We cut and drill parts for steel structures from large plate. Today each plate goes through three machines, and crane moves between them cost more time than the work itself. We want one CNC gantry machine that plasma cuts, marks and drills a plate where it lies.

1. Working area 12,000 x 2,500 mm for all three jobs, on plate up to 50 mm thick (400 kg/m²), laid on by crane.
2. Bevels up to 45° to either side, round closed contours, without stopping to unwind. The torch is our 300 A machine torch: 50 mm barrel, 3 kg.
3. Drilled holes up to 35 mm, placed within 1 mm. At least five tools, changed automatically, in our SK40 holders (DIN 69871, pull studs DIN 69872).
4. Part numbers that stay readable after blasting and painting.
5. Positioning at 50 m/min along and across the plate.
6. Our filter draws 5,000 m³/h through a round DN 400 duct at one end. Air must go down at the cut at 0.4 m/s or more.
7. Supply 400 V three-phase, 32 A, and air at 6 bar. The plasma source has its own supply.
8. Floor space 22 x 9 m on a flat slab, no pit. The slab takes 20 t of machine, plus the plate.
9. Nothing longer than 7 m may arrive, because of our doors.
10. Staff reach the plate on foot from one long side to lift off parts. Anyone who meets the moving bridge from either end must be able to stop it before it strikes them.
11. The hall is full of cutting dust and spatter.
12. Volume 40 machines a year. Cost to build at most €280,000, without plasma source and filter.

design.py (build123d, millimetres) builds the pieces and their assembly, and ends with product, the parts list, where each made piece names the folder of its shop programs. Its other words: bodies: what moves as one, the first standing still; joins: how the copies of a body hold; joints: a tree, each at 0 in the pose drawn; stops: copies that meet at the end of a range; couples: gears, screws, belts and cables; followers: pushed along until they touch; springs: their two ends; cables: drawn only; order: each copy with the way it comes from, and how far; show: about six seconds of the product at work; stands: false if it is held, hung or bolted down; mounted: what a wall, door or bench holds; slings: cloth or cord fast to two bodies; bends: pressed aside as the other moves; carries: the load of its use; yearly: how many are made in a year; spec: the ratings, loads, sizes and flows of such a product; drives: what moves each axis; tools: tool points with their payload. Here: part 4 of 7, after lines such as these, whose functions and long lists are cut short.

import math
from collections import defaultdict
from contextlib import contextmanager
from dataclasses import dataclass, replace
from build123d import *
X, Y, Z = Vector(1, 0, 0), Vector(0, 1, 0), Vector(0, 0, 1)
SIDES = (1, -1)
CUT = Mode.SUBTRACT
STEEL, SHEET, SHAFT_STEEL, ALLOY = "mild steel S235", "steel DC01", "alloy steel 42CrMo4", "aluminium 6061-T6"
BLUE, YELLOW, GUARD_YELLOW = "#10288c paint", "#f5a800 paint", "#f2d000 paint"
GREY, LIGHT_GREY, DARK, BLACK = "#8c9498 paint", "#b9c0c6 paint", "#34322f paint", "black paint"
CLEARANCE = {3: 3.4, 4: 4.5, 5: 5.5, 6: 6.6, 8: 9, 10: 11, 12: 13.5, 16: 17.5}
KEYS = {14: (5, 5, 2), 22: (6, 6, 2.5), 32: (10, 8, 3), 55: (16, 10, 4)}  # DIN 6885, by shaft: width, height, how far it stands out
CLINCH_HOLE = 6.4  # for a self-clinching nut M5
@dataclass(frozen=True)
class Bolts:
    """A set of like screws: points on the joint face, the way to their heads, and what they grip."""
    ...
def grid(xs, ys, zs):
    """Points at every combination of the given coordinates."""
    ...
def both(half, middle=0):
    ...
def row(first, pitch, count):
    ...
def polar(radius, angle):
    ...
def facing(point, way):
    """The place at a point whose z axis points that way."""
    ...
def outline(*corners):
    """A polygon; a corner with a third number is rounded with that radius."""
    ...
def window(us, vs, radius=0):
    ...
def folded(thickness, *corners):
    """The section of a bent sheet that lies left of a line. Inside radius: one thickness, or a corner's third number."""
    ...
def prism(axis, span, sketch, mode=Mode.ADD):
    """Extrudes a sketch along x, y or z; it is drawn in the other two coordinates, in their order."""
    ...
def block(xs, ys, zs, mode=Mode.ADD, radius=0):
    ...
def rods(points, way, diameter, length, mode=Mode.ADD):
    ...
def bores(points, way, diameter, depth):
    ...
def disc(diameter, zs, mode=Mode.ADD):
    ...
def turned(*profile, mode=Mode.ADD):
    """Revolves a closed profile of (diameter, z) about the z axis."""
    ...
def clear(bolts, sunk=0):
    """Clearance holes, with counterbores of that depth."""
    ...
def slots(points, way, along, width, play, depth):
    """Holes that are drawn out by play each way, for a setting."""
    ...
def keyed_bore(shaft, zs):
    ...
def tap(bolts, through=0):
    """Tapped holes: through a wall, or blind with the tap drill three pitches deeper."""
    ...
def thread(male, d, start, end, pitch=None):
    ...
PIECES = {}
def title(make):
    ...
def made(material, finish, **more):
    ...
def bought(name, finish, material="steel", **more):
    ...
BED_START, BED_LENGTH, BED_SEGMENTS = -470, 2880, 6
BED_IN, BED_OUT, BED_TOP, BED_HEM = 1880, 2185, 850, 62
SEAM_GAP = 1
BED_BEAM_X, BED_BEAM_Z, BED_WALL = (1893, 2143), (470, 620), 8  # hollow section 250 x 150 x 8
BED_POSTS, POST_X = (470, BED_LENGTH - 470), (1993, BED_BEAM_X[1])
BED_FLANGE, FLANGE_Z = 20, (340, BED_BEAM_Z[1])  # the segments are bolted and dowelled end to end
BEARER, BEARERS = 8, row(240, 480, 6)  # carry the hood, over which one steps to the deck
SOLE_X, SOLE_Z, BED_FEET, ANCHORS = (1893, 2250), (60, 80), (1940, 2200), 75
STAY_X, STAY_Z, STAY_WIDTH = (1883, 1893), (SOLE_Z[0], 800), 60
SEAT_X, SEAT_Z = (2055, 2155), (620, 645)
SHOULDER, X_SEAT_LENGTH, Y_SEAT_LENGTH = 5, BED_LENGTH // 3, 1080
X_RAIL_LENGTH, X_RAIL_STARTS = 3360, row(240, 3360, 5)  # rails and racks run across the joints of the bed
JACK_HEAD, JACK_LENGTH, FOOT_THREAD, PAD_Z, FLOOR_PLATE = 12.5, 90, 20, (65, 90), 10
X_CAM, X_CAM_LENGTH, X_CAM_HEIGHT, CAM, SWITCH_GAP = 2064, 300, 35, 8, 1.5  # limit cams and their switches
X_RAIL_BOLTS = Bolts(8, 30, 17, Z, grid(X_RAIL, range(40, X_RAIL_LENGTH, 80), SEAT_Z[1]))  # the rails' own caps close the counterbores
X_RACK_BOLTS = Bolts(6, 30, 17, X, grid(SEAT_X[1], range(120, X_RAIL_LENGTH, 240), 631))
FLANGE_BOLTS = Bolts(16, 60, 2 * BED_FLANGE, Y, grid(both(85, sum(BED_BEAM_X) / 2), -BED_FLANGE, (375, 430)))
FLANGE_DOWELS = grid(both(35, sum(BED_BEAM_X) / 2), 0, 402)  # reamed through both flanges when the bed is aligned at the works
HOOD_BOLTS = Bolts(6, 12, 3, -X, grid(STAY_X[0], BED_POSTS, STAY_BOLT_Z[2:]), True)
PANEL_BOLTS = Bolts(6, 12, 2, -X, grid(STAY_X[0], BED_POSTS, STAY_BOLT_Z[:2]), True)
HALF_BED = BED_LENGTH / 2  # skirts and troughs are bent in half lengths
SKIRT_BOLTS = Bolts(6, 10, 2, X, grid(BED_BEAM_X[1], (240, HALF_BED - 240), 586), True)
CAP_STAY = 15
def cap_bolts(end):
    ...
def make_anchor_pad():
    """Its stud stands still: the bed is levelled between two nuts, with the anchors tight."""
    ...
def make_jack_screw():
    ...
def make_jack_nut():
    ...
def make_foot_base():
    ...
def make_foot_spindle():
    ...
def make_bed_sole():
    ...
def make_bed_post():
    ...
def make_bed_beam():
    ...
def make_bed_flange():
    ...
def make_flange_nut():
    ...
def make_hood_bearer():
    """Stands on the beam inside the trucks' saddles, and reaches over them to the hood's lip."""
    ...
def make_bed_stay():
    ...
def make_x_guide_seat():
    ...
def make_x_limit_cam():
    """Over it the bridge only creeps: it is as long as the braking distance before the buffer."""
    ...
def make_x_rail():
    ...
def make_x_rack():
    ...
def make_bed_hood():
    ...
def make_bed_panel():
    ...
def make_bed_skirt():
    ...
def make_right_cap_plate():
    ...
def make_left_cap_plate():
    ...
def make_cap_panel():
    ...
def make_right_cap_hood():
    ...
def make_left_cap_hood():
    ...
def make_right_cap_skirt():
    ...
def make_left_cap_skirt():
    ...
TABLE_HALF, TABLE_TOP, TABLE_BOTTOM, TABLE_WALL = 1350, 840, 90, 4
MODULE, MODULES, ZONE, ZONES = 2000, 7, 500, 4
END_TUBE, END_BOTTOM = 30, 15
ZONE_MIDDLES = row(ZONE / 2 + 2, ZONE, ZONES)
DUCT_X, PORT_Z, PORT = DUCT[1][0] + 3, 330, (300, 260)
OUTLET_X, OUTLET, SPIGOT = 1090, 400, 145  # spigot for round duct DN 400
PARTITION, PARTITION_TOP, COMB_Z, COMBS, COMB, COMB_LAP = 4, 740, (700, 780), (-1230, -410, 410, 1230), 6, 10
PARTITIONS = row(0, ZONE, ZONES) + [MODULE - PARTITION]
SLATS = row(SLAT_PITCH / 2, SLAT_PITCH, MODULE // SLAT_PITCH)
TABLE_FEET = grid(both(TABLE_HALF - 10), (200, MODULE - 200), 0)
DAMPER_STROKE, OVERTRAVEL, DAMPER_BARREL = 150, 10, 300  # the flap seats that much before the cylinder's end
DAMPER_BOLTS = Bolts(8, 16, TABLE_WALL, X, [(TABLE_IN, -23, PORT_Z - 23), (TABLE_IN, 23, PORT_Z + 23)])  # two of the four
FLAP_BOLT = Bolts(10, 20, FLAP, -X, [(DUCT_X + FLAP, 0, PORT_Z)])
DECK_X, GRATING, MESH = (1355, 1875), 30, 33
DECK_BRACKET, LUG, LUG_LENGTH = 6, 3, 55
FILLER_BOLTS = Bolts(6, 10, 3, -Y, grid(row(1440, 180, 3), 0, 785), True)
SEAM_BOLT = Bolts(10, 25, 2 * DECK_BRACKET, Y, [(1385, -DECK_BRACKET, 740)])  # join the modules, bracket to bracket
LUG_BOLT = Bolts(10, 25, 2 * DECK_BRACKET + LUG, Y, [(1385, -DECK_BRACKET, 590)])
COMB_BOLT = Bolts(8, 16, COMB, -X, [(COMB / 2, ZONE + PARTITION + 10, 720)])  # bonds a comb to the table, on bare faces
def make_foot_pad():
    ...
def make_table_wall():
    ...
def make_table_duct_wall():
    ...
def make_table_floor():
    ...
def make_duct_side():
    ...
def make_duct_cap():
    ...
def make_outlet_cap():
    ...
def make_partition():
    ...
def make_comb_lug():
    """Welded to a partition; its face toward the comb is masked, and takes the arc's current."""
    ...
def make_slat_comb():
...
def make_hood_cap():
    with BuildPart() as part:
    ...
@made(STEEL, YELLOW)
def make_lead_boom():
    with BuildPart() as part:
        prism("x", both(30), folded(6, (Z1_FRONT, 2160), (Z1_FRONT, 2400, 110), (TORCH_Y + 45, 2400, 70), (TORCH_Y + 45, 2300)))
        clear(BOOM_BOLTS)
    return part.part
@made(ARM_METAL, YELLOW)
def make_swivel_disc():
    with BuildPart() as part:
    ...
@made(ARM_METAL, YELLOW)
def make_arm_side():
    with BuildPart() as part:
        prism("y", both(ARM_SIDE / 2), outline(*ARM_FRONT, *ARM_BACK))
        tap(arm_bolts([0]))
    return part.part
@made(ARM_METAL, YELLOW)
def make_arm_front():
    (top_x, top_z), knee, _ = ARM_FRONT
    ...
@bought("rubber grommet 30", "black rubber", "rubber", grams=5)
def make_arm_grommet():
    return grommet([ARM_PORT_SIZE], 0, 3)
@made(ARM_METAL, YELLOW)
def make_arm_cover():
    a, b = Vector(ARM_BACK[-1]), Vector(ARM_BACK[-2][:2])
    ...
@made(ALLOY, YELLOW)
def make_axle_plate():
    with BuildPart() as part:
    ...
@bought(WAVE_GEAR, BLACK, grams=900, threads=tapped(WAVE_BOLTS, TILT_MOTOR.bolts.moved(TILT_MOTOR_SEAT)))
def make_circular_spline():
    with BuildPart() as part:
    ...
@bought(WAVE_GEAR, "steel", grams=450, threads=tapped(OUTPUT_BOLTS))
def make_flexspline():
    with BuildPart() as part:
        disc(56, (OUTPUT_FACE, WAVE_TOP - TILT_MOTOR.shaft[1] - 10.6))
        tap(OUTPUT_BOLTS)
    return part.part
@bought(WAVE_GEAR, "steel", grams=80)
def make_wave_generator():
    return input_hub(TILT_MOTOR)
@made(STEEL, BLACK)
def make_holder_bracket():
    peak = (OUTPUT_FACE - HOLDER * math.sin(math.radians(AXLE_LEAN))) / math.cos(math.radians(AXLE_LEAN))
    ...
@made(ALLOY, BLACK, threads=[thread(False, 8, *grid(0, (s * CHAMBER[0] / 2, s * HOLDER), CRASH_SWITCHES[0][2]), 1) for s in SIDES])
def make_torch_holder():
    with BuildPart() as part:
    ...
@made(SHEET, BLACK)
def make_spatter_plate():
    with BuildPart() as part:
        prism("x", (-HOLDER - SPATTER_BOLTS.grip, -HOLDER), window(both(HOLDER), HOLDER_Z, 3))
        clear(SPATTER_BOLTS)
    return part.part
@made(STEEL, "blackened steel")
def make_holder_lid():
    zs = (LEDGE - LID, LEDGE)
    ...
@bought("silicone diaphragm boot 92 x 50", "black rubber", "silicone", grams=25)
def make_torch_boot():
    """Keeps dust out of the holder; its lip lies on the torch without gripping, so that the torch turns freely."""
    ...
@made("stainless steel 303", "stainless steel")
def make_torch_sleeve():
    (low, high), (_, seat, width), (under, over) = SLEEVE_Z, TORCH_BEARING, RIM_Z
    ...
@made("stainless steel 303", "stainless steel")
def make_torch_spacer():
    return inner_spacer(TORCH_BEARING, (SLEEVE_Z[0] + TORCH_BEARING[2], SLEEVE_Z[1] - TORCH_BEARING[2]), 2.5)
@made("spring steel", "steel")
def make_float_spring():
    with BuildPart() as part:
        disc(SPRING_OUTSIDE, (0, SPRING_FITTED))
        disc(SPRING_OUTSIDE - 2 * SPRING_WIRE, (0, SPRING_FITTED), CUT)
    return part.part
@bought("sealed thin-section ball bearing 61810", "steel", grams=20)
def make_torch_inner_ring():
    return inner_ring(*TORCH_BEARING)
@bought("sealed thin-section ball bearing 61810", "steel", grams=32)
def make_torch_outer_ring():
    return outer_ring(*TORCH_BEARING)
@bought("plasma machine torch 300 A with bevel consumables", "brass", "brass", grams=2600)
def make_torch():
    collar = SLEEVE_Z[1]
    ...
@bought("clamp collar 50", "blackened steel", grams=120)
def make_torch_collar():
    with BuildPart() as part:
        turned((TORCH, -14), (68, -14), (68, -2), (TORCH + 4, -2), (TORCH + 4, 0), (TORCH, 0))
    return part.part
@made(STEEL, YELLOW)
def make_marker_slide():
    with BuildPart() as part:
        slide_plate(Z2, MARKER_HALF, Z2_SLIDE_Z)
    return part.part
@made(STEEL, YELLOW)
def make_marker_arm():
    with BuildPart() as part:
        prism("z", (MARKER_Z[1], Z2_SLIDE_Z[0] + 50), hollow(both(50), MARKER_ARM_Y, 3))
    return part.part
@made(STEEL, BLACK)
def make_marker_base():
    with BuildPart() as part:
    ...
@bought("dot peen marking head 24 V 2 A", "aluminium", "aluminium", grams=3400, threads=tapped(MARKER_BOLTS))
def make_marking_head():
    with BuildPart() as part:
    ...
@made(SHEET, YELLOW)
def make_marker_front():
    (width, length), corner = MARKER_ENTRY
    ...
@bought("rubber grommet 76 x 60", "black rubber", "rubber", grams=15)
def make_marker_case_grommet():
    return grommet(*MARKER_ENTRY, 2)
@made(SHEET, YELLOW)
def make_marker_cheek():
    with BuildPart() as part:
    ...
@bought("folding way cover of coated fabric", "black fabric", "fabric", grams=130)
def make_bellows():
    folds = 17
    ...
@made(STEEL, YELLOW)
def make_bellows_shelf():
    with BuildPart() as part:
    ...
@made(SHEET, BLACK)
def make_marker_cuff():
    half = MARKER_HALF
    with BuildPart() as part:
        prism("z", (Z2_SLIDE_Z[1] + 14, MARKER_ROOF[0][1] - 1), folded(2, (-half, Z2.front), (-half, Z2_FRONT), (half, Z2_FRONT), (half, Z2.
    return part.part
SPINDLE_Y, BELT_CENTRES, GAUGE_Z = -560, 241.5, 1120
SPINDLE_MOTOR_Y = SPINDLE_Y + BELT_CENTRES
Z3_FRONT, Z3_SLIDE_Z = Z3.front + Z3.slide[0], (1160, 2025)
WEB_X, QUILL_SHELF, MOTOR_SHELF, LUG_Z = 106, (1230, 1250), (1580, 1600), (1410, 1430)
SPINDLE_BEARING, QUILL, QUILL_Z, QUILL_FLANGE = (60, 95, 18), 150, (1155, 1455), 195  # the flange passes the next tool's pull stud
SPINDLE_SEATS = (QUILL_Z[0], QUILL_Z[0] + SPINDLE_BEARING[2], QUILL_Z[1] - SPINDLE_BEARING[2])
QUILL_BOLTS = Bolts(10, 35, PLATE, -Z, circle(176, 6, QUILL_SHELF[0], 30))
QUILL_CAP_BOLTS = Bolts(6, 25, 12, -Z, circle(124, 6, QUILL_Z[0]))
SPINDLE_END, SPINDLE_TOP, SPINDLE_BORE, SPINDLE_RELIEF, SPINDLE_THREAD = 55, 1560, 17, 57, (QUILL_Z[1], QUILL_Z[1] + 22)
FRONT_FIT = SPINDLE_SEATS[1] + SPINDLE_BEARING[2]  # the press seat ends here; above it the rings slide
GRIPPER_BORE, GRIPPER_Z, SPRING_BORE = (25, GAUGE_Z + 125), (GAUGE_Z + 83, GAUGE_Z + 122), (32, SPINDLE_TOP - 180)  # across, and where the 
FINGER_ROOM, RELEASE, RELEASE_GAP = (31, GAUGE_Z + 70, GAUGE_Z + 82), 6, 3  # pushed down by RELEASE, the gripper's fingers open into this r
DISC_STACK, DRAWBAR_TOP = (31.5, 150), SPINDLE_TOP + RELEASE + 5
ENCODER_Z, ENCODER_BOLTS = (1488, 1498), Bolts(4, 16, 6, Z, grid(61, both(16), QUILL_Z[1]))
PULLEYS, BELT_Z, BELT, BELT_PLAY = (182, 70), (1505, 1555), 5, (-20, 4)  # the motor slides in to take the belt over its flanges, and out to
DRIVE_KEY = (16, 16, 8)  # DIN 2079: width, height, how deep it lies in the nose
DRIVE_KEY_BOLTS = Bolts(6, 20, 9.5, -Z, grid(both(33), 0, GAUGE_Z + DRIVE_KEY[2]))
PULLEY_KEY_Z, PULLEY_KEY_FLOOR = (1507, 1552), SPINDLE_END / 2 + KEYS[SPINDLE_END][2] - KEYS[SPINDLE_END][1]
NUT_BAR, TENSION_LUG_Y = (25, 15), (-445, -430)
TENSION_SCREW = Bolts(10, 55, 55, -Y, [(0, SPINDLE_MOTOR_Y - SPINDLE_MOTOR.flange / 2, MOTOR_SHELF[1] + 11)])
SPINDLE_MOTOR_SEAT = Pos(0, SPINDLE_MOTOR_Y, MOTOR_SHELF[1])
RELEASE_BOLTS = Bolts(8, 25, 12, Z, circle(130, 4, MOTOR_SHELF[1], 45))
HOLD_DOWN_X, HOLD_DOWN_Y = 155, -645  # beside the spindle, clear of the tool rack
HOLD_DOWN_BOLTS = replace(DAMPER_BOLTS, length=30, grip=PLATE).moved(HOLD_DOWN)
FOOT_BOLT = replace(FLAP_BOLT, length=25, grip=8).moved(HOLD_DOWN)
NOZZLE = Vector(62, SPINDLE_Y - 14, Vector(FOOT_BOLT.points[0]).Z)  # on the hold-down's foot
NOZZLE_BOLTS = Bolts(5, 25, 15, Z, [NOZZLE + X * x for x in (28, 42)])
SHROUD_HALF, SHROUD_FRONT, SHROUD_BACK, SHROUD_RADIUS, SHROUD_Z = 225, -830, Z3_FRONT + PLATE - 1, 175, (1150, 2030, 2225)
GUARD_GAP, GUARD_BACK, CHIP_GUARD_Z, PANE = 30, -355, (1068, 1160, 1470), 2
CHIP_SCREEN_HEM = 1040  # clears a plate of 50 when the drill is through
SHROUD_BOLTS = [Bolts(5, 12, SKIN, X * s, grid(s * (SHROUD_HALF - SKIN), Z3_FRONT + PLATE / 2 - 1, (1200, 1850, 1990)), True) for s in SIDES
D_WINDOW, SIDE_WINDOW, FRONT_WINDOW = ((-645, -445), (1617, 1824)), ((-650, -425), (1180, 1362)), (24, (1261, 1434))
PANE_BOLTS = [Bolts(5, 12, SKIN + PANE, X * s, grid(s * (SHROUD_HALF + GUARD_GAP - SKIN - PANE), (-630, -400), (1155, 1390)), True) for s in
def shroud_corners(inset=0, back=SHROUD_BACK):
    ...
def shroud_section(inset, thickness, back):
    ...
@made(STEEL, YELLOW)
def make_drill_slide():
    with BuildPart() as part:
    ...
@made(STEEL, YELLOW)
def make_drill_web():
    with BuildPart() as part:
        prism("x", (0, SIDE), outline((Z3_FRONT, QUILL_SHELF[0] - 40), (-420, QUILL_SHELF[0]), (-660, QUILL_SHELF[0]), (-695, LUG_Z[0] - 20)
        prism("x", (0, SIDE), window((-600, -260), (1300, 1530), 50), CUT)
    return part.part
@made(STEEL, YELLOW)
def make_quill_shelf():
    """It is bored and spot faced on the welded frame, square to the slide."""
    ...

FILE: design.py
@made(STEEL, YELLOW)
def make_motor_shelf():
    with BuildPart() as part:
        block(both(WEB_X), (-650, Z3_FRONT), MOTOR_SHELF)
        middle, play = Pos(0, sum(BELT_PLAY) / 2, 0) * SPINDLE_MOTOR_SEAT, (BELT_PLAY[1] - BELT_PLAY[0]) / 2
        slots([middle.position], -Z, Y, SPINDLE_MOTOR.pilot + 1, play, PLATE)
        slots(SPINDLE_MOTOR.bolts.moved(middle).points, -Z, Y, CLEARANCE[SPINDLE_MOTOR.screw[0]] + 1, play, PLATE)
        bores([(0, SPINDLE_Y, MOTOR_SHELF[0])], Z, 90, PLATE)  # with the release cylinder off, the belt is led over the drawbar through here
        tap(RELEASE_BOLTS.moved(Pos(0, SPINDLE_Y, 0)), PLATE)
    return part.part


@made(STEEL, "zinc steel")
def make_nut_bar():
    """Lies under the motor shelf, and takes two of the motor's screws."""
    pitch = SPINDLE_MOTOR.circle / math.sqrt(2)
    with BuildPart() as part:
        block(both(NUT_BAR[0] / 2), both(pitch / 2 + 15), (-NUT_BAR[1], 0))
        tap(replace(SPINDLE_MOTOR.bolts, points=grid(0, both(pitch / 2), 0)), NUT_BAR[1])
    return part.part


@made(STEEL, YELLOW)
def make_tension_lug():
    with BuildPart() as part:
        block(both(25), TENSION_LUG_Y, (MOTOR_SHELF[1], MOTOR_SHELF[1] + 25))
        bores(TENSION_SCREW.points, -Y, TENSION_SCREW.d, TENSION_SCREW.length)
    return part.part


@made(STEEL, YELLOW)
def make_hold_down_lug():
    with BuildPart() as part:
        block((WEB_X + SIDE, HOLD_DOWN_X + 40), both(40, HOLD_DOWN_Y), LUG_Z)
        clear(HOLD_DOWN_BOLTS)
    return part.part


@made(STEEL, "blackened steel")
def make_hold_down_foot():
    top = Vector(FOOT_BOLT.points[0]).Z
    with BuildPart() as part:
        block((55, HOLD_DOWN_X + 30), (HOLD_DOWN_Y - 30, SPINDLE_Y), (top - PLATE, top), radius=10)
        clear(FOOT_BOLT, PLATE - FOOT_BOLT.grip)
        tap(NOZZLE_BOLTS, PLATE)
    return part.part


@bought("oil mist nozzle block for a coaxial hose", "brass", "brass", grams=110)
def make_mist_nozzle():
    """Aimed at the drill's point when the foot is on the plate."""
    mouth = NOZZLE + Z * 11
    with BuildPart() as part:
        block((NOZZLE.X - 4, NOZZLE.X + 50), both(10, NOZZLE.Y), (NOZZLE.Z, NOZZLE.Z + NOZZLE_BOLTS.grip), radius=2)
        rods([mouth], Vector(0, SPINDLE_Y, NOZZLE.Z - PLATE) - mouth, 6, 13)
        clear(NOZZLE_BOLTS)
    return part.part


@made(SHAFT_STEEL, "steel")
def make_quill():
    (_, seat, width), (low, high) = SPINDLE_BEARING, QUILL_Z
    with BuildPart() as part:
        disc(QUILL, (low + NIP, high))
        disc(QUILL_FLANGE, (QUILL_SHELF[0] - PLATE, QUILL_SHELF[0]))
        disc(seat - 10, QUILL_Z, CUT)
        disc(seat + HOUSING_FIT / 2, (low, low + 2 * width), CUT)
        disc(seat + HOUSING_FIT / 2, (high - width, high), CUT)
        for z, inward in ((low + NIP, 1), (high, -1)):  # lead-in
            turned((seat + 1, z), (seat - 1, z + inward), (seat - 1, z), mode=CUT)
        clear(QUILL_BOLTS)
        tap(QUILL_CAP_BOLTS)
        tap(ENCODER_BOLTS)
    return part.part


@made(STEEL, "zinc steel")
def make_quill_cap():
    zs = (QUILL_Z[0] - 12, QUILL_Z[0])
    with BuildPart() as part:
        disc(QUILL, zs)
        disc(SPINDLE_BEARING[1] - 10, zs, CUT)
        clear(QUILL_CAP_BOLTS)
    return part.part


def spindle_section(stock=0):
    """Its outside and its bore from the nose up, with that much a side left on the faces that are ground."""
    thread_size, seat, (relief, top) = SPINDLE_BEARING[0], SPINDLE_BEARING[0] + SEAT_FIT + 2 * stock, SPINDLE_THREAD
    nose = [(81, GAUGE_Z), (83, GAUGE_Z + 1), (83, QUILL_Z[0] - 8), (71, QUILL_Z[0] - 2), (71, QUILL_Z[0]), (seat, QUILL_Z[0])]
    slide = thread_size + 2 * stock
    tail = [(seat, FRONT_FIT), (slide, FRONT_FIT + 1), (slide, relief), (SPINDLE_RELIEF, relief), (SPINDLE_RELIEF, relief + 4), (thread_size, relief + 4), (thread_size, top - 1.5), (SPINDLE_RELIEF, top), (SPINDLE_END, top), (SPINDLE_END, SPINDLE_TOP - 1), (SPINDLE_END - 2, SPINDLE_TOP)]
    mouth, (socket, floor), (room, low, high), (pocket, ledge) = TAPER[0] - 2 * stock, GRIPPER_BORE, FINGER_ROOM, SPRING_BORE
    taper = [(mouth, GAUGE_Z), (socket, GAUGE_Z + (mouth - socket) / TAPER_SLOPE)]
    gripper = [(socket, low), (room, low), (room, high), (socket, high), (socket, floor), (SPINDLE_BORE, floor)]
    return nose + tail, [*taper, *gripper, (SPINDLE_BORE, ledge), (pocket, ledge), (pocket, SPINDLE_TOP)]

def pulley_key(play, mode):
    (width, height, _), (low, high) = KEYS[SPINDLE_END], PULLEY_KEY_Z
    with BuildSketch() as sketch, Locations((0, (low + high) / 2)):
        SlotOverall(high - low - play, width - play, rotation=90)
    prism("x", (PULLEY_KEY_FLOOR, PULLEY_KEY_FLOOR + height), sketch.sketch, mode)


@made(SHAFT_STEEL, "steel", threads=[thread(True, 60, (0, 0, SPINDLE_THREAD[0] + 4), (0, 0, SPINDLE_THREAD[1]), 2)])
def make_spindle():
    """Its taper is induction hardened, and ground with the bearing seat."""
    outside, bore = spindle_section()
    with BuildPart() as part:
        turned(*outside, *bore[::-1])
        block(both(50), both(DRIVE_KEY[0] / 2), (GAUGE_Z, GAUGE_Z + DRIVE_KEY[2]), CUT)
        tap(DRIVE_KEY_BOLTS)
        pulley_key(0, CUT)
    return part.part


@bought("parallel key DIN 6885 A 16 x 10 x 45", "steel", grams=52)
def make_pulley_key():
    with BuildPart() as part:
        pulley_key(0.02, Mode.ADD)
    return part.part


@bought("drive key DIN 2079 size 40", "blackened steel", grams=25)
def make_drive_key():
    width, height, sunk = DRIVE_KEY
    with BuildPart() as part:
        block((DRIVE_SLOT[1] + 0.3, 41), both(width / 2 - 0.02), (GAUGE_Z + sunk - height, GAUGE_Z + sunk))
        clear(replace(DRIVE_KEY_BOLTS, points=DRIVE_KEY_BOLTS.points[1:]), height - DRIVE_KEY_BOLTS.grip)
    return part.part


@made(STEEL, "steel")
def make_spindle_spacer():
    """Ground to the quill's measured shoulders, it sets the light preload of the front tandem pair against the rear bearing."""
    zs = (SPINDLE_SEATS[1] + SPINDLE_BEARING[2], SPINDLE_SEATS[2])
    with BuildPart() as part:
        disc(70, zs)
        disc(SPINDLE_BEARING[0] + 0.03, zs, CUT)  # the shaft centres it
    return part.part


@bought("sealed angular contact spindle bearing 7012", "steel", grams=150)
def make_spindle_inner_ring():
    return inner_ring(*SPINDLE_BEARING)


@bought("sealed angular contact spindle bearing 7012", "steel", grams=260)
def make_spindle_outer_ring():
    return outer_ring(*SPINDLE_BEARING)


@bought("precision lock nut M60 x 2", "blackened steel", grams=300, threads=[thread(False, 60, (0, 0, 0), (0, 0, 18), 2)])
def make_spindle_lock_nut():
    return lock_nut(SPINDLE_BEARING[0], 80, 18)


DRAWBAR_THREAD = (GRIPPER_Z[1] - 18, GRIPPER_Z[1])


@bought("SK40 drawbar with M16 x 1.5 end", "steel", grams=650, threads=[thread(True, 16, *grid(0, 0, DRAWBAR_THREAD), 1.5)])
def make_drawbar():
    collar, head = SPRING_BORE[1] + DISC_STACK[1], SPINDLE_TOP + RELEASE
    with BuildPart() as part:
        disc(16, (DRAWBAR_THREAD[0], head))
        disc(SPRING_BORE[0] - 0.1, (collar, head))
        disc(36, (head, DRAWBAR_TOP))
    return part.part


@bought("disc spring stack DIN 2093 31.5 x 16.3 x 2, 34 doubled discs, free length 162, 8 kN as fitted and 12 kN released", "blackened steel", grams=610)
def make_disc_springs():
    with BuildPart() as part:
        disc(DISC_STACK[0], (0, DISC_STACK[1]))
        disc(16.3, (0, DISC_STACK[1]), CUT)
    return part.part


@bought("SK40 clamp gripper with four spring fingers for DIN 69872 pull studs", "steel", grams=90, threads=[thread(False, 16, *grid(0, 0, DRAWBAR_THREAD), 1.5)])
def make_tool_gripper():
    with BuildPart() as part:
        disc(GRIPPER_BORE[0] - 0.2, GRIPPER_Z)
        disc(PULL_STUD[0], (GRIPPER_Z[0], GAUGE_Z + TAPER[1] + PULL_STUD[2]), CUT)  # the fingers' hooks are left out
        disc(16, (DRAWBAR_THREAD[0] - 3, GRIPPER_Z[1]), CUT)
    return part.part


@bought("magnetic encoder ring 55 x 80 with clamp hub, 4,096 lines and index", "blackened steel", grams=200)
def make_encoder_ring():
    with BuildPart() as part:
        disc(80, ENCODER_Z)
        disc(SPINDLE_END, ENCODER_Z, CUT)
    return part.part


@bought("read head for a magnetic encoder ring, 24 V", "aluminium", "aluminium", grams=70)
def make_encoder_head():
    base = QUILL_Z[1]
    with BuildPart() as part:
        block((52, 70), both(22), (base, base + ENCODER_BOLTS.grip))
        block((52, 70), both(9), (base, ENCODER_Z[1]))
        block((40.5, 52), both(9), ENCODER_Z)
        clear(ENCODER_BOLTS)
    return part.part


RELEASE_CYLINDER = "three-stage pneumatic tool release cylinder 100 x 12, 13 kN, with 24 V valve and switches for clamped and released"


@bought(RELEASE_CYLINDER, "aluminium", "aluminium", grams=3300)
def make_release_cylinder():
    top = MOTOR_SHELF[1]
    with BuildPart() as part:
        block(both(58), both(58), (top, top + 12), radius=8)
        disc(112, (top, top + 150))
        disc(24.1, (top, top + 120), CUT)
        clear(RELEASE_BOLTS)
    return part.part


@bought(RELEASE_CYLINDER, "chrome", grams=500)
def make_release_piston():
    with BuildPart() as part:
        disc(24, (DRAWBAR_TOP + RELEASE_GAP, MOTOR_SHELF[1] + 120))
    return part.part


def pulley(diameter, bore, flange=0):
    low, high = BELT_Z[0] - 3, BELT_Z[1] + 3
    with BuildPart() as part:
        disc(diameter, (low, high))
        if flange:
            rods(grid(0, 0, (low, high - 1.5)), Z, diameter + 2 * flange, 1.5)
        keyed_bore(bore, (low, high))
    return part.part


@bought("toothed pulley 8M, 72 teeth, with keyed taper clamp bush", "blackened steel", grams=5200)
def make_spindle_pulley():
    return pulley(PULLEYS[0], SPINDLE_END)


@bought("flanged toothed pulley 8M, 28 teeth, with keyed taper clamp bush", "blackened steel", grams=1100)
def make_motor_pulley():
    return pulley(PULLEYS[1], SPINDLE_MOTOR.shaft[0], BELT)


def belt_outline(extra):
    (big, small), centres = (d / 2 + extra for d in PULLEYS), BELT_CENTRES
    lean = math.degrees(math.asin((big - small) / centres))
    low, high = Vector(polar(big, lean)) + Y * SPINDLE_Y, Vector(polar(small, lean)) + Y * SPINDLE_MOTOR_Y
    with BuildSketch() as sketch:
        with BuildLine():
            ThreePointArc(low, (0, SPINDLE_Y - big), (-low.X, low.Y))
            Line((-low.X, low.Y), (-high.X, high.Y))
            ThreePointArc((-high.X, high.Y), (0, SPINDLE_MOTOR_Y + small), high)
            Line(high, low)
        make_face()
    return sketch.sketch


@bought("toothed belt 8M 896 x 50", "black rubber", "rubber", grams=260)
def make_spindle_belt():
    with BuildPart() as part:
        prism("z", BELT_Z, belt_outline(BELT))
        prism("z", BELT_Z, belt_outline(0.02), CUT)
    return part.part


def d_window(margin):
    (front, back), (low, high) = D_WINDOW
    radius = (high - low) / 2 + margin - 1
    return outline((back + margin, low - margin), (back + margin, high + margin), (front - margin, high + margin, radius), (front - margin, low - margin, radius))


@made(SHEET, YELLOW)
def make_shroud():
    with BuildPart() as part:
        prism("z", SHROUD_Z[:2], shroud_section(0, SKIN, SHROUD_BACK))
        block(both(300), (-900, GUARD_BACK), (SHROUD_Z[0], CHIP_GUARD_Z[2] - 10), CUT)
        prism("x", both(300), d_window(0), CUT)
        for bolts in SHROUD_BOLTS:
            clear(bolts)
    return part.part


@made("acrylic", "#7a5210 plastic")
def make_shroud_pane():
    with BuildPart() as part:
        prism("x", both(PANE / 2), d_window(8))
    return part.part


@made(SHEET, YELLOW)
def make_shroud_duct():
    """A cable duct on the shroud's side, about its own middle."""
    with BuildPart() as part:
        prism("z", both(315), folded(2, (0, -65), (22, -65), (22, 65), (0, 65)))
    return part.part


@made(SHEET, YELLOW)
def make_chip_guard_rim():
    with BuildPart() as part:
        prism("z", (CHIP_GUARD_Z[2] - 3, CHIP_GUARD_Z[2]), shroud_section(SKIN - GUARD_GAP, GUARD_GAP - SKIN, GUARD_BACK))
    return part.part


def chip_guard(side):
    """One half of the guard; the halves are rolled apart and welded above and below the front window."""
    (low, front, top), (angle, zs) = CHIP_GUARD_Z, FRONT_WINDOW
    corner = Vector(SHROUD_HALF - SHROUD_RADIUS, SHROUD_FRONT + SHROUD_RADIUS)
    with BuildPart() as part:
        prism("z", (low, top), shroud_section(-GUARD_GAP, SKIN, GUARD_BACK))
        prism("x", both(300), outline((GUARD_BACK - 60, low), (-800, front), (-900, front), (-900, low)), CUT)
        prism("x", both(300), window(*SIDE_WINDOW, 25), CUT)
        edge = corner + Vector(polar(300, angle + 12 - 90))
        prism("z", zs, outline((-edge.X, edge.Y), (edge.X, edge.Y), (corner.X, corner.Y), (-corner.X, corner.Y)), CUT)
        across, forward = polar(1, angle + 12 - 90)
        extrude(Plane((side * corner.X, corner.Y, sum(zs) / 2), x_dir=Z, z_dir=(side * across, forward, 0)) * window(both((zs[1] - zs[0]) / 2), both(22), 20), 300, mode=CUT)
        clear(PANE_BOLTS[SIDES.index(side)])
        split(bisect_by=Plane.YZ, keep=Keep.TOP if side > 0 else Keep.BOTTOM)
    return part.part


@made(SHEET, YELLOW)
def make_right_chip_guard():
    return chip_guard(1)


@made(SHEET, YELLOW)
def make_left_chip_guard():
    return chip_guard(-1)


@made("PC", "clear")
def make_chip_screen():
    with BuildPart() as part:
        prism("z", (CHIP_SCREEN_HEM, CHIP_GUARD_Z[2] - 16), shroud_section(SKIN - GUARD_GAP, PANE, GUARD_BACK - 10))
        for bolts in PANE_BOLTS:
            clear(bolts)
    return part.part


SHROUD_CAP = (shroud_corners, (SHROUD_Z[1] + RIM + GLUE, SHROUD_Z[2]), 68)
SHROUD_PORT = ((Z3_CHAIN[0], Z3_CHAIN[2]), 120)


@bought("rubber grommet 120", "black rubber", "rubber", grams=21)
def make_shroud_grommet():
    return grommet([SHROUD_PORT[1]], 0, CAP_WALL)


@made(SHEET, YELLOW)
def make_shroud_rim():
    return cap_rim(shroud_corners, SHROUD_Z[1])


@made("ABS", YELLOW)
def make_shroud_cap():
    with BuildPart() as part:
        add(cap_body(*SHROUD_CAP))
        add(cap_body(*SHROUD_CAP, CAP_WALL), mode=CUT)
        bores([(*SHROUD_PORT[0], SHROUD_Z[2])], -Z, SHROUD_PORT[1], 2 * CAP_WALL)  # the Z3 chain comes in here
    return part.part


# ================================================================ CONSOLE

CONSOLE_AT, CONSOLE_HALF = (-3950, 2000, 0), 297
CONSOLE_FRONT = [(-190, FLOOR_PLATE), (15, 880)]
CONSOLE_BACK = [(230, FLOOR_PLATE), (230, 936), (412, 1470), (290, 1528)]
SCREEN_LINE = [(20, 1010), (262, 1490)]
SCREEN_WAY = (Vector(0, *SCREEN_LINE[1]) - Vector(0, *SCREEN_LINE[0])).normalized()
SCREEN_LENGTH = math.dist(*SCREEN_LINE)
SCREEN = Plane((0, *SCREEN_LINE[0]), x_dir=X, z_dir=X.cross(SCREEN_WAY)).location
SCREEN_MIDDLE, SCREEN_SIZE = 325, (400, 320)
SCREEN_BOLTS = Bolts(3, 8, 5, Z, grid(both(215), row(SCREEN_MIDDLE - 172, 172, 3), 0), True)
CONSOLE_STOP, CONSOLE_START, CONSOLE_KEYS = (190, 85, 0), (110, 85, 0), grid(row(-190, 75, 4), 85, 0)
PC_BOLTS = Bolts(5, 12, 3, Z, grid(both(165), (40, 160), FLOOR_PLATE))
CONSOLE_REAR, HATCH, HATCH_Z, CONSOLE_ENTRY, CONSOLE_ENTRY_Z = CONSOLE_BACK[0][0], 200, (150, 700), ((120, 60), 15), 70
HATCH_BOLTS = Bolts(5, 8, 2, Y, grid(both(HATCH + 14), CONSOLE_REAR, (HATCH_Z[0] + 30, HATCH_Z[1] - 30)), True)


@made(STEEL, BLUE)
def make_console_base():
    with BuildPart() as part:
        block(both(CONSOLE_HALF + 25), (-230, 280), (0, FLOOR_PLATE), radius=20)
        bores(grid(both(270), (-212, 258), 0), Z, 11, FLOOR_PLATE)  # for M10 floor anchors
        tap(PC_BOLTS, FLOOR_PLATE)
    return part.part


@made(SHEET, BLUE)
def make_console_side():
    with BuildPart() as part:
        back = [(y + 6, z + 6 * (z > 1000)) for y, z in CONSOLE_BACK[:-1]]
        prism("x", both(1.5), outline(*back, (268, 1550, 20), (-10, 1010), (0, 880), (-205, FLOOR_PLATE)))
    return part.part


@made(SHEET, YELLOW)
def make_console_front():
    (low_y, low_z), (top_y, top_z) = CONSOLE_FRONT
    with BuildPart() as part:
        prism("x", both(CONSOLE_HALF), folded(2, (top_y + 60, 985), (top_y, top_z), (low_y, low_z + 0.5)))
    return part.part


@made(SHEET, BLUE)
def make_console_back():
    (width, height), corner = CONSOLE_ENTRY
    with BuildPart() as part:
        prism("x", both(CONSOLE_HALF), folded(2, *CONSOLE_BACK))
        prism("y", both(5, CONSOLE_REAR), window(both(width / 2), both(height / 2, CONSOLE_ENTRY_Z), corner), CUT)
        prism("y", both(5, CONSOLE_REAR), window(both(HATCH), HATCH_Z, 15), CUT)
        bores(HATCH_BOLTS.points, -Y, CLINCH_HOLE, 2)
    return part.part


@made(SHEET, BLUE)
def make_console_hatch():
    with BuildPart() as part:
        prism("y", (CONSOLE_REAR, CONSOLE_REAR + 2), window(both(HATCH + 28), (HATCH_Z[0] - 15, HATCH_Z[1] + 15), 10))
        clear(HATCH_BOLTS)
    return part.part


@bought("rubber grommet 120 x 60", "black rubber", "rubber", grams=20)
def make_console_grommet():
    return grommet(*CONSOLE_ENTRY, 2)


@made(SHEET, BLUE)
def make_console_face():
    with BuildPart() as part:
        block(both(CONSOLE_HALF), (0, SCREEN_LENGTH), (-3, 0))
        block(both(SCREEN_SIZE[0] / 2 + 1), both(SCREEN_SIZE[1] / 2 + 1, SCREEN_MIDDLE), (-3, 0), CUT)
        bores([CONSOLE_STOP, CONSOLE_START, *CONSOLE_KEYS], -Z, 22.5, 3)
        tap(SCREEN_BOLTS, 3)
    return part.part


@made(STEEL, LIGHT_GREY)
def make_console_visor():
    with BuildPart() as part:
        rods([(-CONSOLE_HALF, 272, 1512)], X, 38, 2 * CONSOLE_HALF)
        bores([(-CONSOLE_HALF, 272, 1512)], X, 34, 2 * CONSOLE_HALF)
    return part.part


@made(SHEET, BLUE)
def make_console_shelf():
    """The rims at its ends are welded to the console's sides, and carry an operator who leans on it."""
    front, rim, relief = -200, 18, 5
    with BuildPart() as part:
        prism("x", both(CONSOLE_HALF - relief), folded(2, (front, rim), (front, -2), (0, -2)))
        prism("y", (front + relief, 0), folded(2, (-CONSOLE_HALF, rim), (-CONSOLE_HALF, -2), (CONSOLE_HALF, -2), (CONSOLE_HALF, rim)))
    return part.part


@bought("touch screen 19 inch, 24 V", "#c4c8c8 plastic", "PC", grams=4500)
def make_touch_screen():
    with BuildPart() as part:
        block(both(SCREEN_SIZE[0] / 2), both(SCREEN_SIZE[1] / 2, SCREEN_MIDDLE), (-50, 0))
        block(both(225), both(182, SCREEN_MIDDLE), (0, 5), radius=8)
        block(both(188), both(150, SCREEN_MIDDLE), (3.5, 5), CUT)
        clear(SCREEN_BOLTS)
    return part.part


@bought("sealed USB keyboard", "black plastic", "ABS", grams=900)
def make_keyboard():
    with BuildPart() as part:
        block(both(225), (-185, -30), (0, 18), radius=8)
        with Locations(*grid(row(-200, 25, 17), row(-160, 26, 5), 18)):
            Box(20, 20, 6)
    return part.part


@bought("fanless industrial PC 24 V 60 W", "aluminium", "aluminium", grams=4200)
def make_console_pc():
    with BuildPart() as part:
        block(both(150), (20, 180), (FLOOR_PLATE, 230))
        block(both(178), (20, 180), (FLOOR_PLATE, FLOOR_PLATE + 3))
        clear(PC_BOLTS)
    return part.part


# ================================================================ LAYOUT
# Each copy is placed in the order of assembly, on the body that carries it.

PLACES, BODIES = defaultdict(list), defaultdict(list)
JOINTS, JOINS, COUPLES, DRIVES, STOPS, SPRINGS, SLINGS, BENDS, FOLLOWERS, TOOLS, MOUNTED, ORDER = ([] for _ in range(12))
SCREWS, SOCKETS, EARTHS = {}, {}, {}
FRAMES, STEP_LISTS = [("floor", Location())], [ORDER]
HALF_TURN = Rot(0, 0, 180)


@contextmanager
def within(place=Location(), body=None):
    """What follows is placed in that frame, and on that body."""
    FRAMES.append((body or FRAMES[-1][0], FRAMES[-1][1] * place))
    yield
    FRAMES.pop()


def point(p):
    return [round(v, 4) for v in (FRAMES[-1][1] * Pos(Vector(p))).position]


def direction(way):
    return [round(v, 6) for v in (Location((0, 0, 0), FRAMES[-1][1].orientation) * Pos(way)).position]


def step(names, way=Z, travel=150, path=None):
    moves = {"path": [direction(move) for move in path]} if path else {"from": direction(way), "travel": travel}
    STEP_LISTS[-1].append({"put": list(names), **moves})


@contextmanager
def aside(name, way=Z, travel=150, path=None):
    """What follows is built aside, and then put in as one."""
    STEP_LISTS.append([])
    yield
    steps = STEP_LISTS.pop()
    STEP_LISTS[-1].append({"group": name, "steps": steps})
    step(["@" + name], way, travel, path)


def copy(piece, at=Location(), body=None, **joins):
    """Places a copy and names what it is joined to: weld=[...], rests=[...], press=[...]."""
    name = piece if isinstance(piece, str) else title(piece)
    PLACES[name].append(FRAMES[-1][1] * at)
    this = f"{name}-{len(PLACES[name])}"
    BODIES[body or FRAMES[-1][0]].append(this)
    JOINS.extend([this, other, how] for how, others in joins.items() for other in others)
    return this


def put(piece, at=Location(), way=Z, travel=150, path=None, body=None, **joins):
    this = copy(piece, at, body, **joins)
    step([this], way, travel, path)
    return this


def put_all(piece, places, way=Z, travel=150, path=None, **joins):
    names = [copy(piece, at, **joins) for at in places]
    step(names, way, travel, path)
    return names

def fasten(*sets, then=()):
    for bolts in sets:
        name = f"{'Button' if bolts.button else 'Cap'} screw M{bolts.d}x{bolts.length}"
        SCREWS[name] = (bolts.d, bolts.length, bolts.button)
        PIECES[name] = {"bought": f"{'ISO7380' if bolts.button else 'ISO4762'} M{bolts.d}x{bolts.length}"}
        if bolts.washer:
            put_all(WASHER_PIECES[bolts.d], on_bolts(bolts, bolts.grip), bolts.way, 5)
        put_all(name, on_bolts(bolts, bolts.head), bolts.way, bolts.length + 2, then and [bolts.way * (bolts.length + 40), *then])


def on_bolts(bolts, out):
    """Places on the screws' axes, that far toward their heads; or, under 0, facing the other way."""
    return [facing(Vector(p) + bolts.way * out, bolts.way * math.copysign(1, out)) for p in bolts.points]


def lay_grommet(piece, plane):
    put(piece, plane.location, plane.z_dir, 10)


def lay_earth(name, on, at, way, tail):
    """An earth stud, whose terminal points along tail; notes where its lead starts."""
    place = Plane(at, x_dir=tail.cross(way), z_dir=way).location
    put(make_earth_stud, place, way, 20, weld=[on])
    start = (place * Pos(EARTH_TAIL)).position
    EARTHS[name] = [(FRAMES[-1][0], Vector(point(start + tail * out))) for out in (0, 25)]


def lay_switch(tip, way, wall):
    """A proximity switch, set to its gap and locked by a nut on the wall's far side."""
    put(make_switch_nut, facing(Vector(tip) + way * wall, way), way, 10)
    put(make_proximity_switch, facing(tip, way), way, 40)


def joint(name, kind, on, moves, at, axis, span=None, **more):
    JOINTS.append({"name": name, "type": kind, "on": on, "moves": moves, "at": point(at), "axis": direction(axis), **({"range": list(span)} if span else {}), **more})


def copies(name, shape):
    return [place * shape for place in PLACES[name]]


def stand_on_feet(points, turn=0):
    """Feet whose spindles are turned in the tapped pads, and then locked."""
    put_all(make_jack_nut, [facing((x, y, PAD_Z[0]), -Z) for x, y, _ in points], -Z, 40)
    for p in points:
        MOUNTED.append(pair(make_foot_base, make_foot_spindle, Pos(p) * Rot(0, 0, turn), None, -Z, 70)[0])


def stand_on_studs(points):
    """Anchored studs that pass freely through the soles: the lower nut sets the height, and the upper one locks it."""
    put_all(make_jack_nut, [facing((x, y, SOLE_Z[0]), -Z) for x, y, _ in points], -Z, 40)
    studs = put_all(make_jack_screw, [facing((x, y, FLOOR_PLATE + JACK_HEAD), -Z) for x, y, _ in points], -Z, JACK_LENGTH + 5)
    put_all(make_jack_nut, [Pos(x, y, SOLE_Z[1]) for x, y, _ in points], Z, 40)
    pads = put_all(make_anchor_pad, [Pos(p) for p in points], -Z, 40)
    JOINS.extend([pad, stud, "weld"] for pad, stud in zip(pads, studs))
    MOUNTED.extend(pads)


def fasten_through(bolts, wall):
    bolts = through(bolts, wall)
    fasten(bolts)
    put_all(make_pane_nut, [facing(p, -bolts.way) for p in bolts.points], -bolts.way, 12)


def lay_chain_foot(at, wall):
    with within(at):
        put(make_chain_foot, travel=300)
        fasten_through(CHAIN_FOOT_BOLTS, wall)


def bed_frame(side, k):
    return Pos(0, BED_START + BED_LENGTH * (k + (side < 0)), 0) * Rot(0, 0, 90 - 90 * side)


def cap_ends(side, k):
    """The ends of that segment that are capped: 1 toward its own -y, -1 toward +y, each with the cap's place."""
    first, last = (0, BED_SEGMENTS - 1)[::side]
    return [(1, Location())] * (k == first) + [(-1, Pos(0, BED_LENGTH, 0))] * (k == last)


def lay_buffer(stop):
    with within(stop):
        return put(make_buffer, facing((0, 0, STOP_HEIGHT), Y), Y, 25)


def lay_segment(side, k):
    """A welded length of bed on its studs; gives the flange at its start, and the places of its end stops."""
    stops = {end: at * Pos(X_STOP, end * X_STOP_INSET, BED_BEAM_Z[1]) * Rot(0, 0, 90 - 90 * end) for end, at in cap_ends(side, k)}
    with aside(f"bed segment {side} {k}", Z, 900):
        beam = put(make_bed_beam)
        flanges = {1: put(make_bed_flange, way=-Y, weld=[beam]), -1: put(make_bed_flange, Pos(0, BED_LENGTH - BED_FLANGE, 0), Y, weld=[beam])}
        seats = put_all(make_x_guide_seat, [Pos(0, y, 0) for y in range(0, BED_LENGTH, X_SEAT_LENGTH)], weld=[beam])
        for y in BED_POSTS:
            post = put(make_bed_post, Pos(0, y, 0), -Z, weld=[beam])
            sole = put(make_bed_sole, Pos(0, y, 0), -Z, weld=[post])
            if k == 0 and y == BED_POSTS[side < 0]:
                lay_earth(f"bed {side}", post, (POST_X[1], y + 40 * side, 150), X, Y * side)
            put(make_bed_stay, Pos(0, y, 0), -X, weld=[beam, sole])
        for end, at in cap_ends(side, k):
            put(make_bed_stay, at * Pos(0, -end * CAP_STAY, 0), -X, weld=[flanges[end]])
            put(make_end_stop, stops[end], weld=[beam])
            if side > 0:
                cam = at * Pos(X_CAM, end * (X_STOP_INSET + BUFFER + SADDLE_HALF - 30 + X_CAM_LENGTH / 2), SEAT_Z[1] + SHOULDER)
                put(make_x_limit_cam, cam, weld=[seats[int(cam.position.Y // X_SEAT_LENGTH)]])
        put_all(make_hood_bearer, [Pos(0, y, 0) for y in BEARERS], weld=[beam])
        stand_on_studs(grid(BED_FEET, BED_POSTS, 0))
    return flanges[1], stops


def lay_beds():
    racks, buffers = defaultdict(list), {}
    for side in SIDES:
        run = range(BED_SEGMENTS)[::side]
        for k in run:
            with within(bed_frame(side, k)):
                flange, stops = lay_segment(side, k)
                buffers.update({(side, side * end): lay_buffer(stop) for end, stop in stops.items()})
                if k != run[0]:
                    put_all(make_beam_dowel, [facing(Vector(p) - Y * 18, Y) for p in FLANGE_DOWELS], Y, 40, press=[flange])
                    fasten(FLANGE_BOLTS)
                    put_all(make_flange_nut, [facing(p, -Y) for p in FLANGE_BOLTS.points], -Y, 25)
        for y in X_RAIL_STARTS:
            with within(bed_frame(side, run[0]) * Pos(0, y, 0)):
                put(make_x_rail, path=[Z * 10, X * 300])
                fasten(X_RAIL_BOLTS)
                racks[side].append(put(make_x_rack, way=X))
                fasten(X_RACK_BOLTS)
        for k in run:
            with within(bed_frame(side, k)):
                for half in (Location(), Pos(0, HALF_BED, 0)):
                    put(make_bed_skirt, half, X, 300)
                    fasten(SKIRT_BOLTS.moved(half))
                put(make_bed_panel, way=-X)
                fasten(PANEL_BOLTS)
    return racks, buffers


def hood_beds():
    """The hoods go on once the trucks are screwed to their blocks; the one under a truck is slid in from the front."""
    under = (BRIDGE_Y - BED_START) // BED_LENGTH
    for side in SIDES:
        for k in sorted(range(BED_SEGMENTS), key=lambda k: k != under):
            with within(bed_frame(side, k)):
                put(make_bed_hood, travel=320, path=k == under and [Z - X, -Y * side * BED_LENGTH, Z * 320])
                fasten(HOOD_BOLTS)


def cap_beds():
    for side in SIDES:
        for k in range(BED_SEGMENTS):
            with within(bed_frame(side, k)):
                for end, at in cap_ends(side, k):
                    plate, hood, skirt = {1: (make_right_cap_plate, make_right_cap_hood, make_right_cap_skirt), -1: (make_left_cap_plate, make_left_cap_hood, make_left_cap_skirt)}[end]
                    with within(at):
                        with aside(f"bed cap {side} {end}", -Y * end, 250):
                            face = put(plate)
                            top = put(hood, way=Y * end, weld=[face])
                            put(make_cap_panel, Pos(BED_IN + STAY_X[0], 0, 0) * HALF_TURN if end < 0 else Location(), Y * end, weld=[face, top])
                            put(skirt, way=Y * end, weld=[face])
                        fasten(cap_bolts(end))


def lay_damper(zone, opened):
    name, shift = f"damper {zone + 1}", Pos(DAMPER_STROKE * opened, 0, 0)
    barrel, rod = copy(make_damper_cylinder), copy(make_damper_rod, shift, name)
    step([barrel, rod], path=[-X * 60, Z * 600])
    fasten(DAMPER_BOLTS)
    put(make_damper_flap, shift, Z, 700, body=name)
    joint(name, "slide", "floor", name, FLAP_BOLT.points[0], X, (-DAMPER_STROKE, 0) if opened else (0, DAMPER_STROKE))
    DRIVES.append({"joint": name, "by": [barrel, rod], "rated": 980, "peak": 1170, "speed": 200})
    return shift, name


def lay_end(walls, outlet):
    """The closed end of the table, facing -y."""
    posts = put_all(make_end_post, [Pos(s * (TABLE_HALF - END_TUBE / 2), 0, 0) for s in SIDES], -Y)
    JOINS.extend([post, wall, "weld"] for post, wall in zip(posts, walls))
    rails = put_all(make_end_rail, [Pos(0, 0, END_BOTTOM), Pos(0, 0, TABLE_TOP - END_TUBE)], -Y, weld=posts)
    put(make_end_panel, way=-Y, weld=rails)
    put(make_outlet_panel if outlet else make_end_panel, Pos(END_TUBE - TABLE_HALF - SEAM_GAP, 0, 0), -Y, weld=rails)


def lay_table(torch_y):
    slats = {}
    for m in range(MODULES):
        start = END_TUBE + MODULE * m
        with within(Pos(0, start, 0)):
            with aside(f"table module {m + 1}", Z, 200):
                right = put(make_table_duct_wall)
                floors = [put(make_table_floor, Pos(0, y, 0), -X, weld=[right]) for y in (0, MODULE / 2)]
                left = put(make_table_wall, Pos(0, MODULE, 0) * HALF_TURN, -X, weld=floors)
                for x, y, _ in TABLE_FEET:
                    put(make_foot_pad, Pos(x, y, 0), -Z, weld=[right if x > 0 else left])
                brackets = put_all(make_deck_bracket, [Pos(0, y, 0) for y in (0, MODULE / 2, MODULE - DECK_BRACKET)], X, weld=[right])
                dampers = {}
                for k, y in enumerate(ZONE_MIDDLES):
                    with within(Pos(0, y, 0)):
                        dampers[y] = lay_damper(ZONES * m + k, abs(start + y - torch_y) <= ZONE / 2)
                duct = put(make_duct_side, way=-X, travel=600, weld=floors)
                walls = [put(make_partition, Pos(0, y, 0), -Y, y + 40, weld=[left, right, duct, floors[y >= MODULE / 2]]) for y in PARTITIONS[::-1]]
                for y, (shift, name) in dampers.items():
                    with within(Pos(0, y, 0) * shift, name):
                        fasten(FLAP_BOLT, then=[-X * DAMPER_STROKE, Z * 600])
                put_all(make_comb_lug, [Pos(x, 0, 0) for x in COMBS], weld=[walls[-2]])
                if m == 0:
                    put(make_duct_cap, way=-Y, weld=[duct, right, floors[0]])
                    with within(Pos(0, -END_TUBE, 0)):
                        lay_end([right, left], False)
                if m == MODULES - 1:
                    cap = put(make_outlet_cap, Pos(0, MODULE - PARTITION, 0), Y, weld=[duct, right, floors[1]])
                    put(make_outlet_spigot, facing((OUTLET_X, MODULE, PORT_Z), Y), Y, weld=[cap])
                    with within(Pos(0, MODULE + END_TUBE, 0) * HALF_TURN):
                        lay_end([left, right], True)
                stand_on_feet(TABLE_FEET)
            if m:
                put(make_work_lug, Pos(LUG_BOLT.points[0]) * Pos(0, 2 * DECK_BRACKET, 0), Y, 20)
                fasten(LUG_BOLT, SEAM_BOLT, then=[Z * 400])
                put_all(make_nut, [facing(bolt.points[0], -Y) for bolt in (SEAM_BOLT, LUG_BOLT)], -Y, 20)
            for k, y in enumerate(ZONE_MIDDLES):
                put(make_slag_bin, Pos(0, y, 0), Z, 800, rests=[floors[k // 2]])
            combs = put_all(make_slat_comb, [Pos(x, 0, 0) for x in COMBS])
            fasten(*[COMB_BOLT.moved(Pos(x, 0, 0)) for x in COMBS])
            slats.update(zip([start + y for y in SLATS], put_all(make_slat, [Pos(0, y, 0) for y in SLATS], rests=combs)))
            put(make_deck_grating, Pos(sum(DECK_X) / 2, MODULE / 2, TABLE_TOP - GRATING), weld=brackets)
            for at, end in [(Location(), 1)] * (m == 0) + [(Pos(0, MODULE + 3, 0), -1)] * (m == MODULES - 1):
                put(make_filler, at, -Y * end)
                fasten(FILLER_BOLTS if end > 0 else replace(FILLER_BOLTS, way=Y).moved(Pos(0, MODULE, 0)))
    for piece, (middle, _, length, _) in ((make_work_plate, WORK), (make_next_plate, NEXT_WORK)):
        put(piece, Pos(*middle, TABLE_TOP), Z, 5, rests=[slat for y, slat in slats.items() if abs(y - middle[1]) < length / 2][::5])


def lay_steps():
    frames, half = [], STEP_TUBE / 2
    (top_x, top_z), (middle_x, middle_z), (_, sill_z) = TIERS
    for k in range(BAYS + 1):
        with within(Pos(0, STEPS_START + BAY * k, 0)), aside(f"step frame {k + 1}", X, 900):
            sill = put(make_step_sill, Pos(STEPS_X, 0, sill_z - half))
            put_all(make_foot_pad, [Pos(x, 0, 0) for x in STEP_FEET], -Z, weld=[sill])
            front = middle_x + TREAD - LOW_BEARER
            long = put_all(make_long_step_post, [Pos(x, 0, sill_z) for x in (top_x + half, front - half)], weld=[sill])
            short = put_all(make_short_step_post, [Pos(middle_x + x, 0, sill_z) for x in (50, 205)], weld=[sill])
            top = put(make_top_bearer, Pos(top_x, 0, top_z - half), weld=long)
            middle = put(make_middle_bearer, Pos(front, 0, middle_z - half), X, weld=[*short, long[1]])
            stand_on_feet(grid(STEP_FEET, 0, 0), 90)
            frames.append((top, middle, sill))
    for k in range(BAYS):
        for tier in (2, 1, 0):
            (x, z), bearers = TIERS[tier], [frames[k][tier], frames[k + 1][tier]]
            with within(Pos(x, STEPS_START + BAY * k, z)):
                put_all(make_stringer, [Location(), Pos(TREAD - STRINGER, 0, 0)], travel=50, weld=bearers)
                put(make_tread_grating, Pos(TREAD / 2, BAY / 2, 0), travel=50, weld=bearers)


def lay_guards():
    MOUNTED.append(put(make_cable_ramp, travel=900))
    for k, place in enumerate(GUARDS):
        with within(place), aside(f"guard {k + 1}", Z, 500):
            rail = put(make_guard_rail)
            posts = put_all(make_guard_post, [Pos(s * GUARD_POST, 0, 0) for s in SIDES], -Z, weld=[rail])
            middle = put(make_middle_kick_board, Pos(-GUARD_POST, 0, 0), -Z, 300)
            for s, post in zip(SIDES, posts):
                wing = put(make_wing_kick_board, Pos(s * GUARD_POST, 0, 0) * Rot(0, 0, 90 - s * (90 - WING_ANGLE)), -Z, 300)
                MOUNTED.append(put(make_guard_foot, Pos(s * GUARD_POST, 0, 0), -Z, weld=[post, middle, wing]))
                MOUNTED.append(put(make_guard_foot, Pos(s * GUARD_END[0], GUARD_END[1], 0) * Rot(0, 0, GUARD_ANGLE), -Z, weld=[rail, wing]))


def lay_box(at, piece=make_terminal_box):
    with within(at):
        put(piece, way=X, travel=70)
        fasten(BOX_BOLTS)


def lay_railing():
    posts, troughs, guides, end = [], [], {}, BED_START + BED_LENGTH * BED_SEGMENTS
    post_ys = [min(max(y, BED_START + 30), end - 30) for y in row(BED_START, HALF_BED, 2 * BED_SEGMENTS + 1)]
    for y in post_ys:
        at = Pos(RAILING_X, y, 0) * Rot(0, 0, 90)
        MOUNTED.append(put(make_railing_foot, at))
        posts.append(put(make_railing_post, at, weld=MOUNTED[-1:]))
    for k, y in enumerate(row(BED_START, BED_LENGTH, BED_SEGMENTS)):
        for half in (0, 1):
            troughs.append(put(make_chain_trough, Pos(0, y + HALF_BED * half, 0), X, 20, weld=[*posts[2 * k + half : 2 * k + half + 2], *troughs[-1:]]))
            if k or half:
                guides[y + HALF_BED * (half + 0.5)] = put(make_chain_guide, Pos(0, y + HALF_BED * half, 0), Z, 20, weld=troughs[-1:])
        put(make_handrail, Pos(0, y, 0), travel=50, weld=posts[2 * k : 2 * k + 3])
    for k, y in enumerate(post_ys):
        put(make_trough_foot, Pos(0, y, 0), -X, 200, weld=troughs[max(k - 1, 0) : k + 1])
    for y in row(BED_MIDDLE + X_CHAIN_FOOT.position.Y - CHAIN_FOOT_HALF - HALF_BED / 2, -HALF_BED, GLIDE_BARS):
        beside = [guide for middle, guide in guides.items() if abs(middle - y) < HALF_BED]
        put_all(make_glide_bar, [Pos(X_CHAIN[1], y, 0) * turn for turn in (Location(), HALF_TURN)], weld=beside)
    lay_chain_foot(Pos(0, BED_MIDDLE, 0) * X_CHAIN_FOOT, 4)
    with within(Pos(0, BED_START, 0)):
        wall = put(make_trough_end, way=-Y, weld=troughs[:1])
        lay_earth("supply", wall, (X_CHAIN[1] + 130, 0, SUPPLY_Z + 60), Y, -X)
        lay_box(SUPPLY_BOX)
        lay_box(MAIN_SWITCH, make_main_switch)
    for rear in (False, True):
        flip = Pos(0, BED_START + end, 0) * Rot(180, 0, 0) if rear else Location()
        spots = []
        for straight, share in HOOP_POSTS:
            a, b = ((flip * Pos(p)).position for p in HOOP[straight : straight + 2])
            spots.append(Plane(a + (b - a) * share, x_dir=b - a, z_dir=Z).location)
        with aside(f"hoop {1 + rear}", Y if rear else -Y, 800):
            knee = put(make_hoop, Pos(0, 0, KNEE_RAIL_Z) * flip)
            spacers = put_all(make_hoop_spacer, spots, weld=[knee])
            hand = put(make_hoop, Pos(0, 0, HANDRAIL_Z) * flip, weld=spacers)
            for at in spots:
                MOUNTED.append(put(make_railing_foot, at, -Z, weld=[put(make_hoop_post, at, -Z, weld=[knee])]))
            out = (Vector(HOOP[0]) - Vector(HOOP[1])).normalized()
            for tube, z in ((knee, KNEE_RAIL_Z), (hand, HANDRAIL_Z)):
                with within(Pos(0, 0, z) * flip):
                    put(make_tube_plug, facing(HOOP[0], out), out, 20, press=[tube])


def here():
    return FRAMES[-1][0]


def pair(fixed, moving, at, body, way=Z, travel=150, path=None):
    """The two parts of a motor, a bearing or a guide, put in as one."""
    names = [copy(fixed, at), copy(moving, at, body)]
    step(names, way, travel, path)
    return names


def motor(name, m, pieces, rotor):
    """A motor with its flange in the present frame."""
    SOCKETS[name] = [(here(), Vector(point(Vector(m.socket) + Y * out))) for out in (0, 45)]
    by = pair(*pieces, Location(), rotor)
    fasten(m.bolts)
    return by


def spin(name, on=None):
    """A shaft that turns about the z axis of the present frame."""
    joint(name, "hinge", on or here(), name, (0, 0, 0), Z)


def geared(follows, drive, ratio, between):
    COUPLES.append({"follows": follows, "drive": drive, "ratio": ratio, "between": between, "unit": True})


def drive(name, by, rated, peak, speed, brake=False):
    DRIVES.append({"joint": name, "by": by, "rated": rated, "peak": peak, "speed": speed, "brake": brake})


def lay_gear_motor(name, output_body, gearbox, bolts, seat, m, pieces, ratio, travel=200, path=None):
    """A gearbox in the present frame, with its motor; gives the motor's two parts."""
    (case, hub, shaft), rotor = gearbox, f"{name} rotor"
    with aside(f"{name} gear motor", Z, travel, path):
        parts = [copy(case), copy(hub, seat, rotor), copy(shaft, body=output_body)]
        step(parts)
        with within(seat):
            by = motor(name, m, pieces, rotor)
            JOINS.append([parts[1], by[1], "clamp"])
            spin(rotor)
    fasten(bolts)
    geared(rotor, output_body, ratio, parts[1:])
    return by


def lay_pinion(name, piece, washer_piece, output):
    """A rack's pinion on its key, drawn against the shaft's collar."""
    with within(body=name):
        pinion = put(piece, way=-Z, travel=100)
        put(washer_piece, facing((0, 0, -output.face), -Z), -Z, 20)
        fasten(output.bolt)
    spin(name)
    return pinion


def rear_rope_place(side):
    return Pos(REAR_ROPE[0][side > 0], *REAR_ROPE[1:]) * HALF_TURN


def y_stop_place(side):
    return Pos(Y_STOPS[side > 0], Y_STOP_Y, BEAM_Z[1]) * Rot(0, 0, 90 * side)
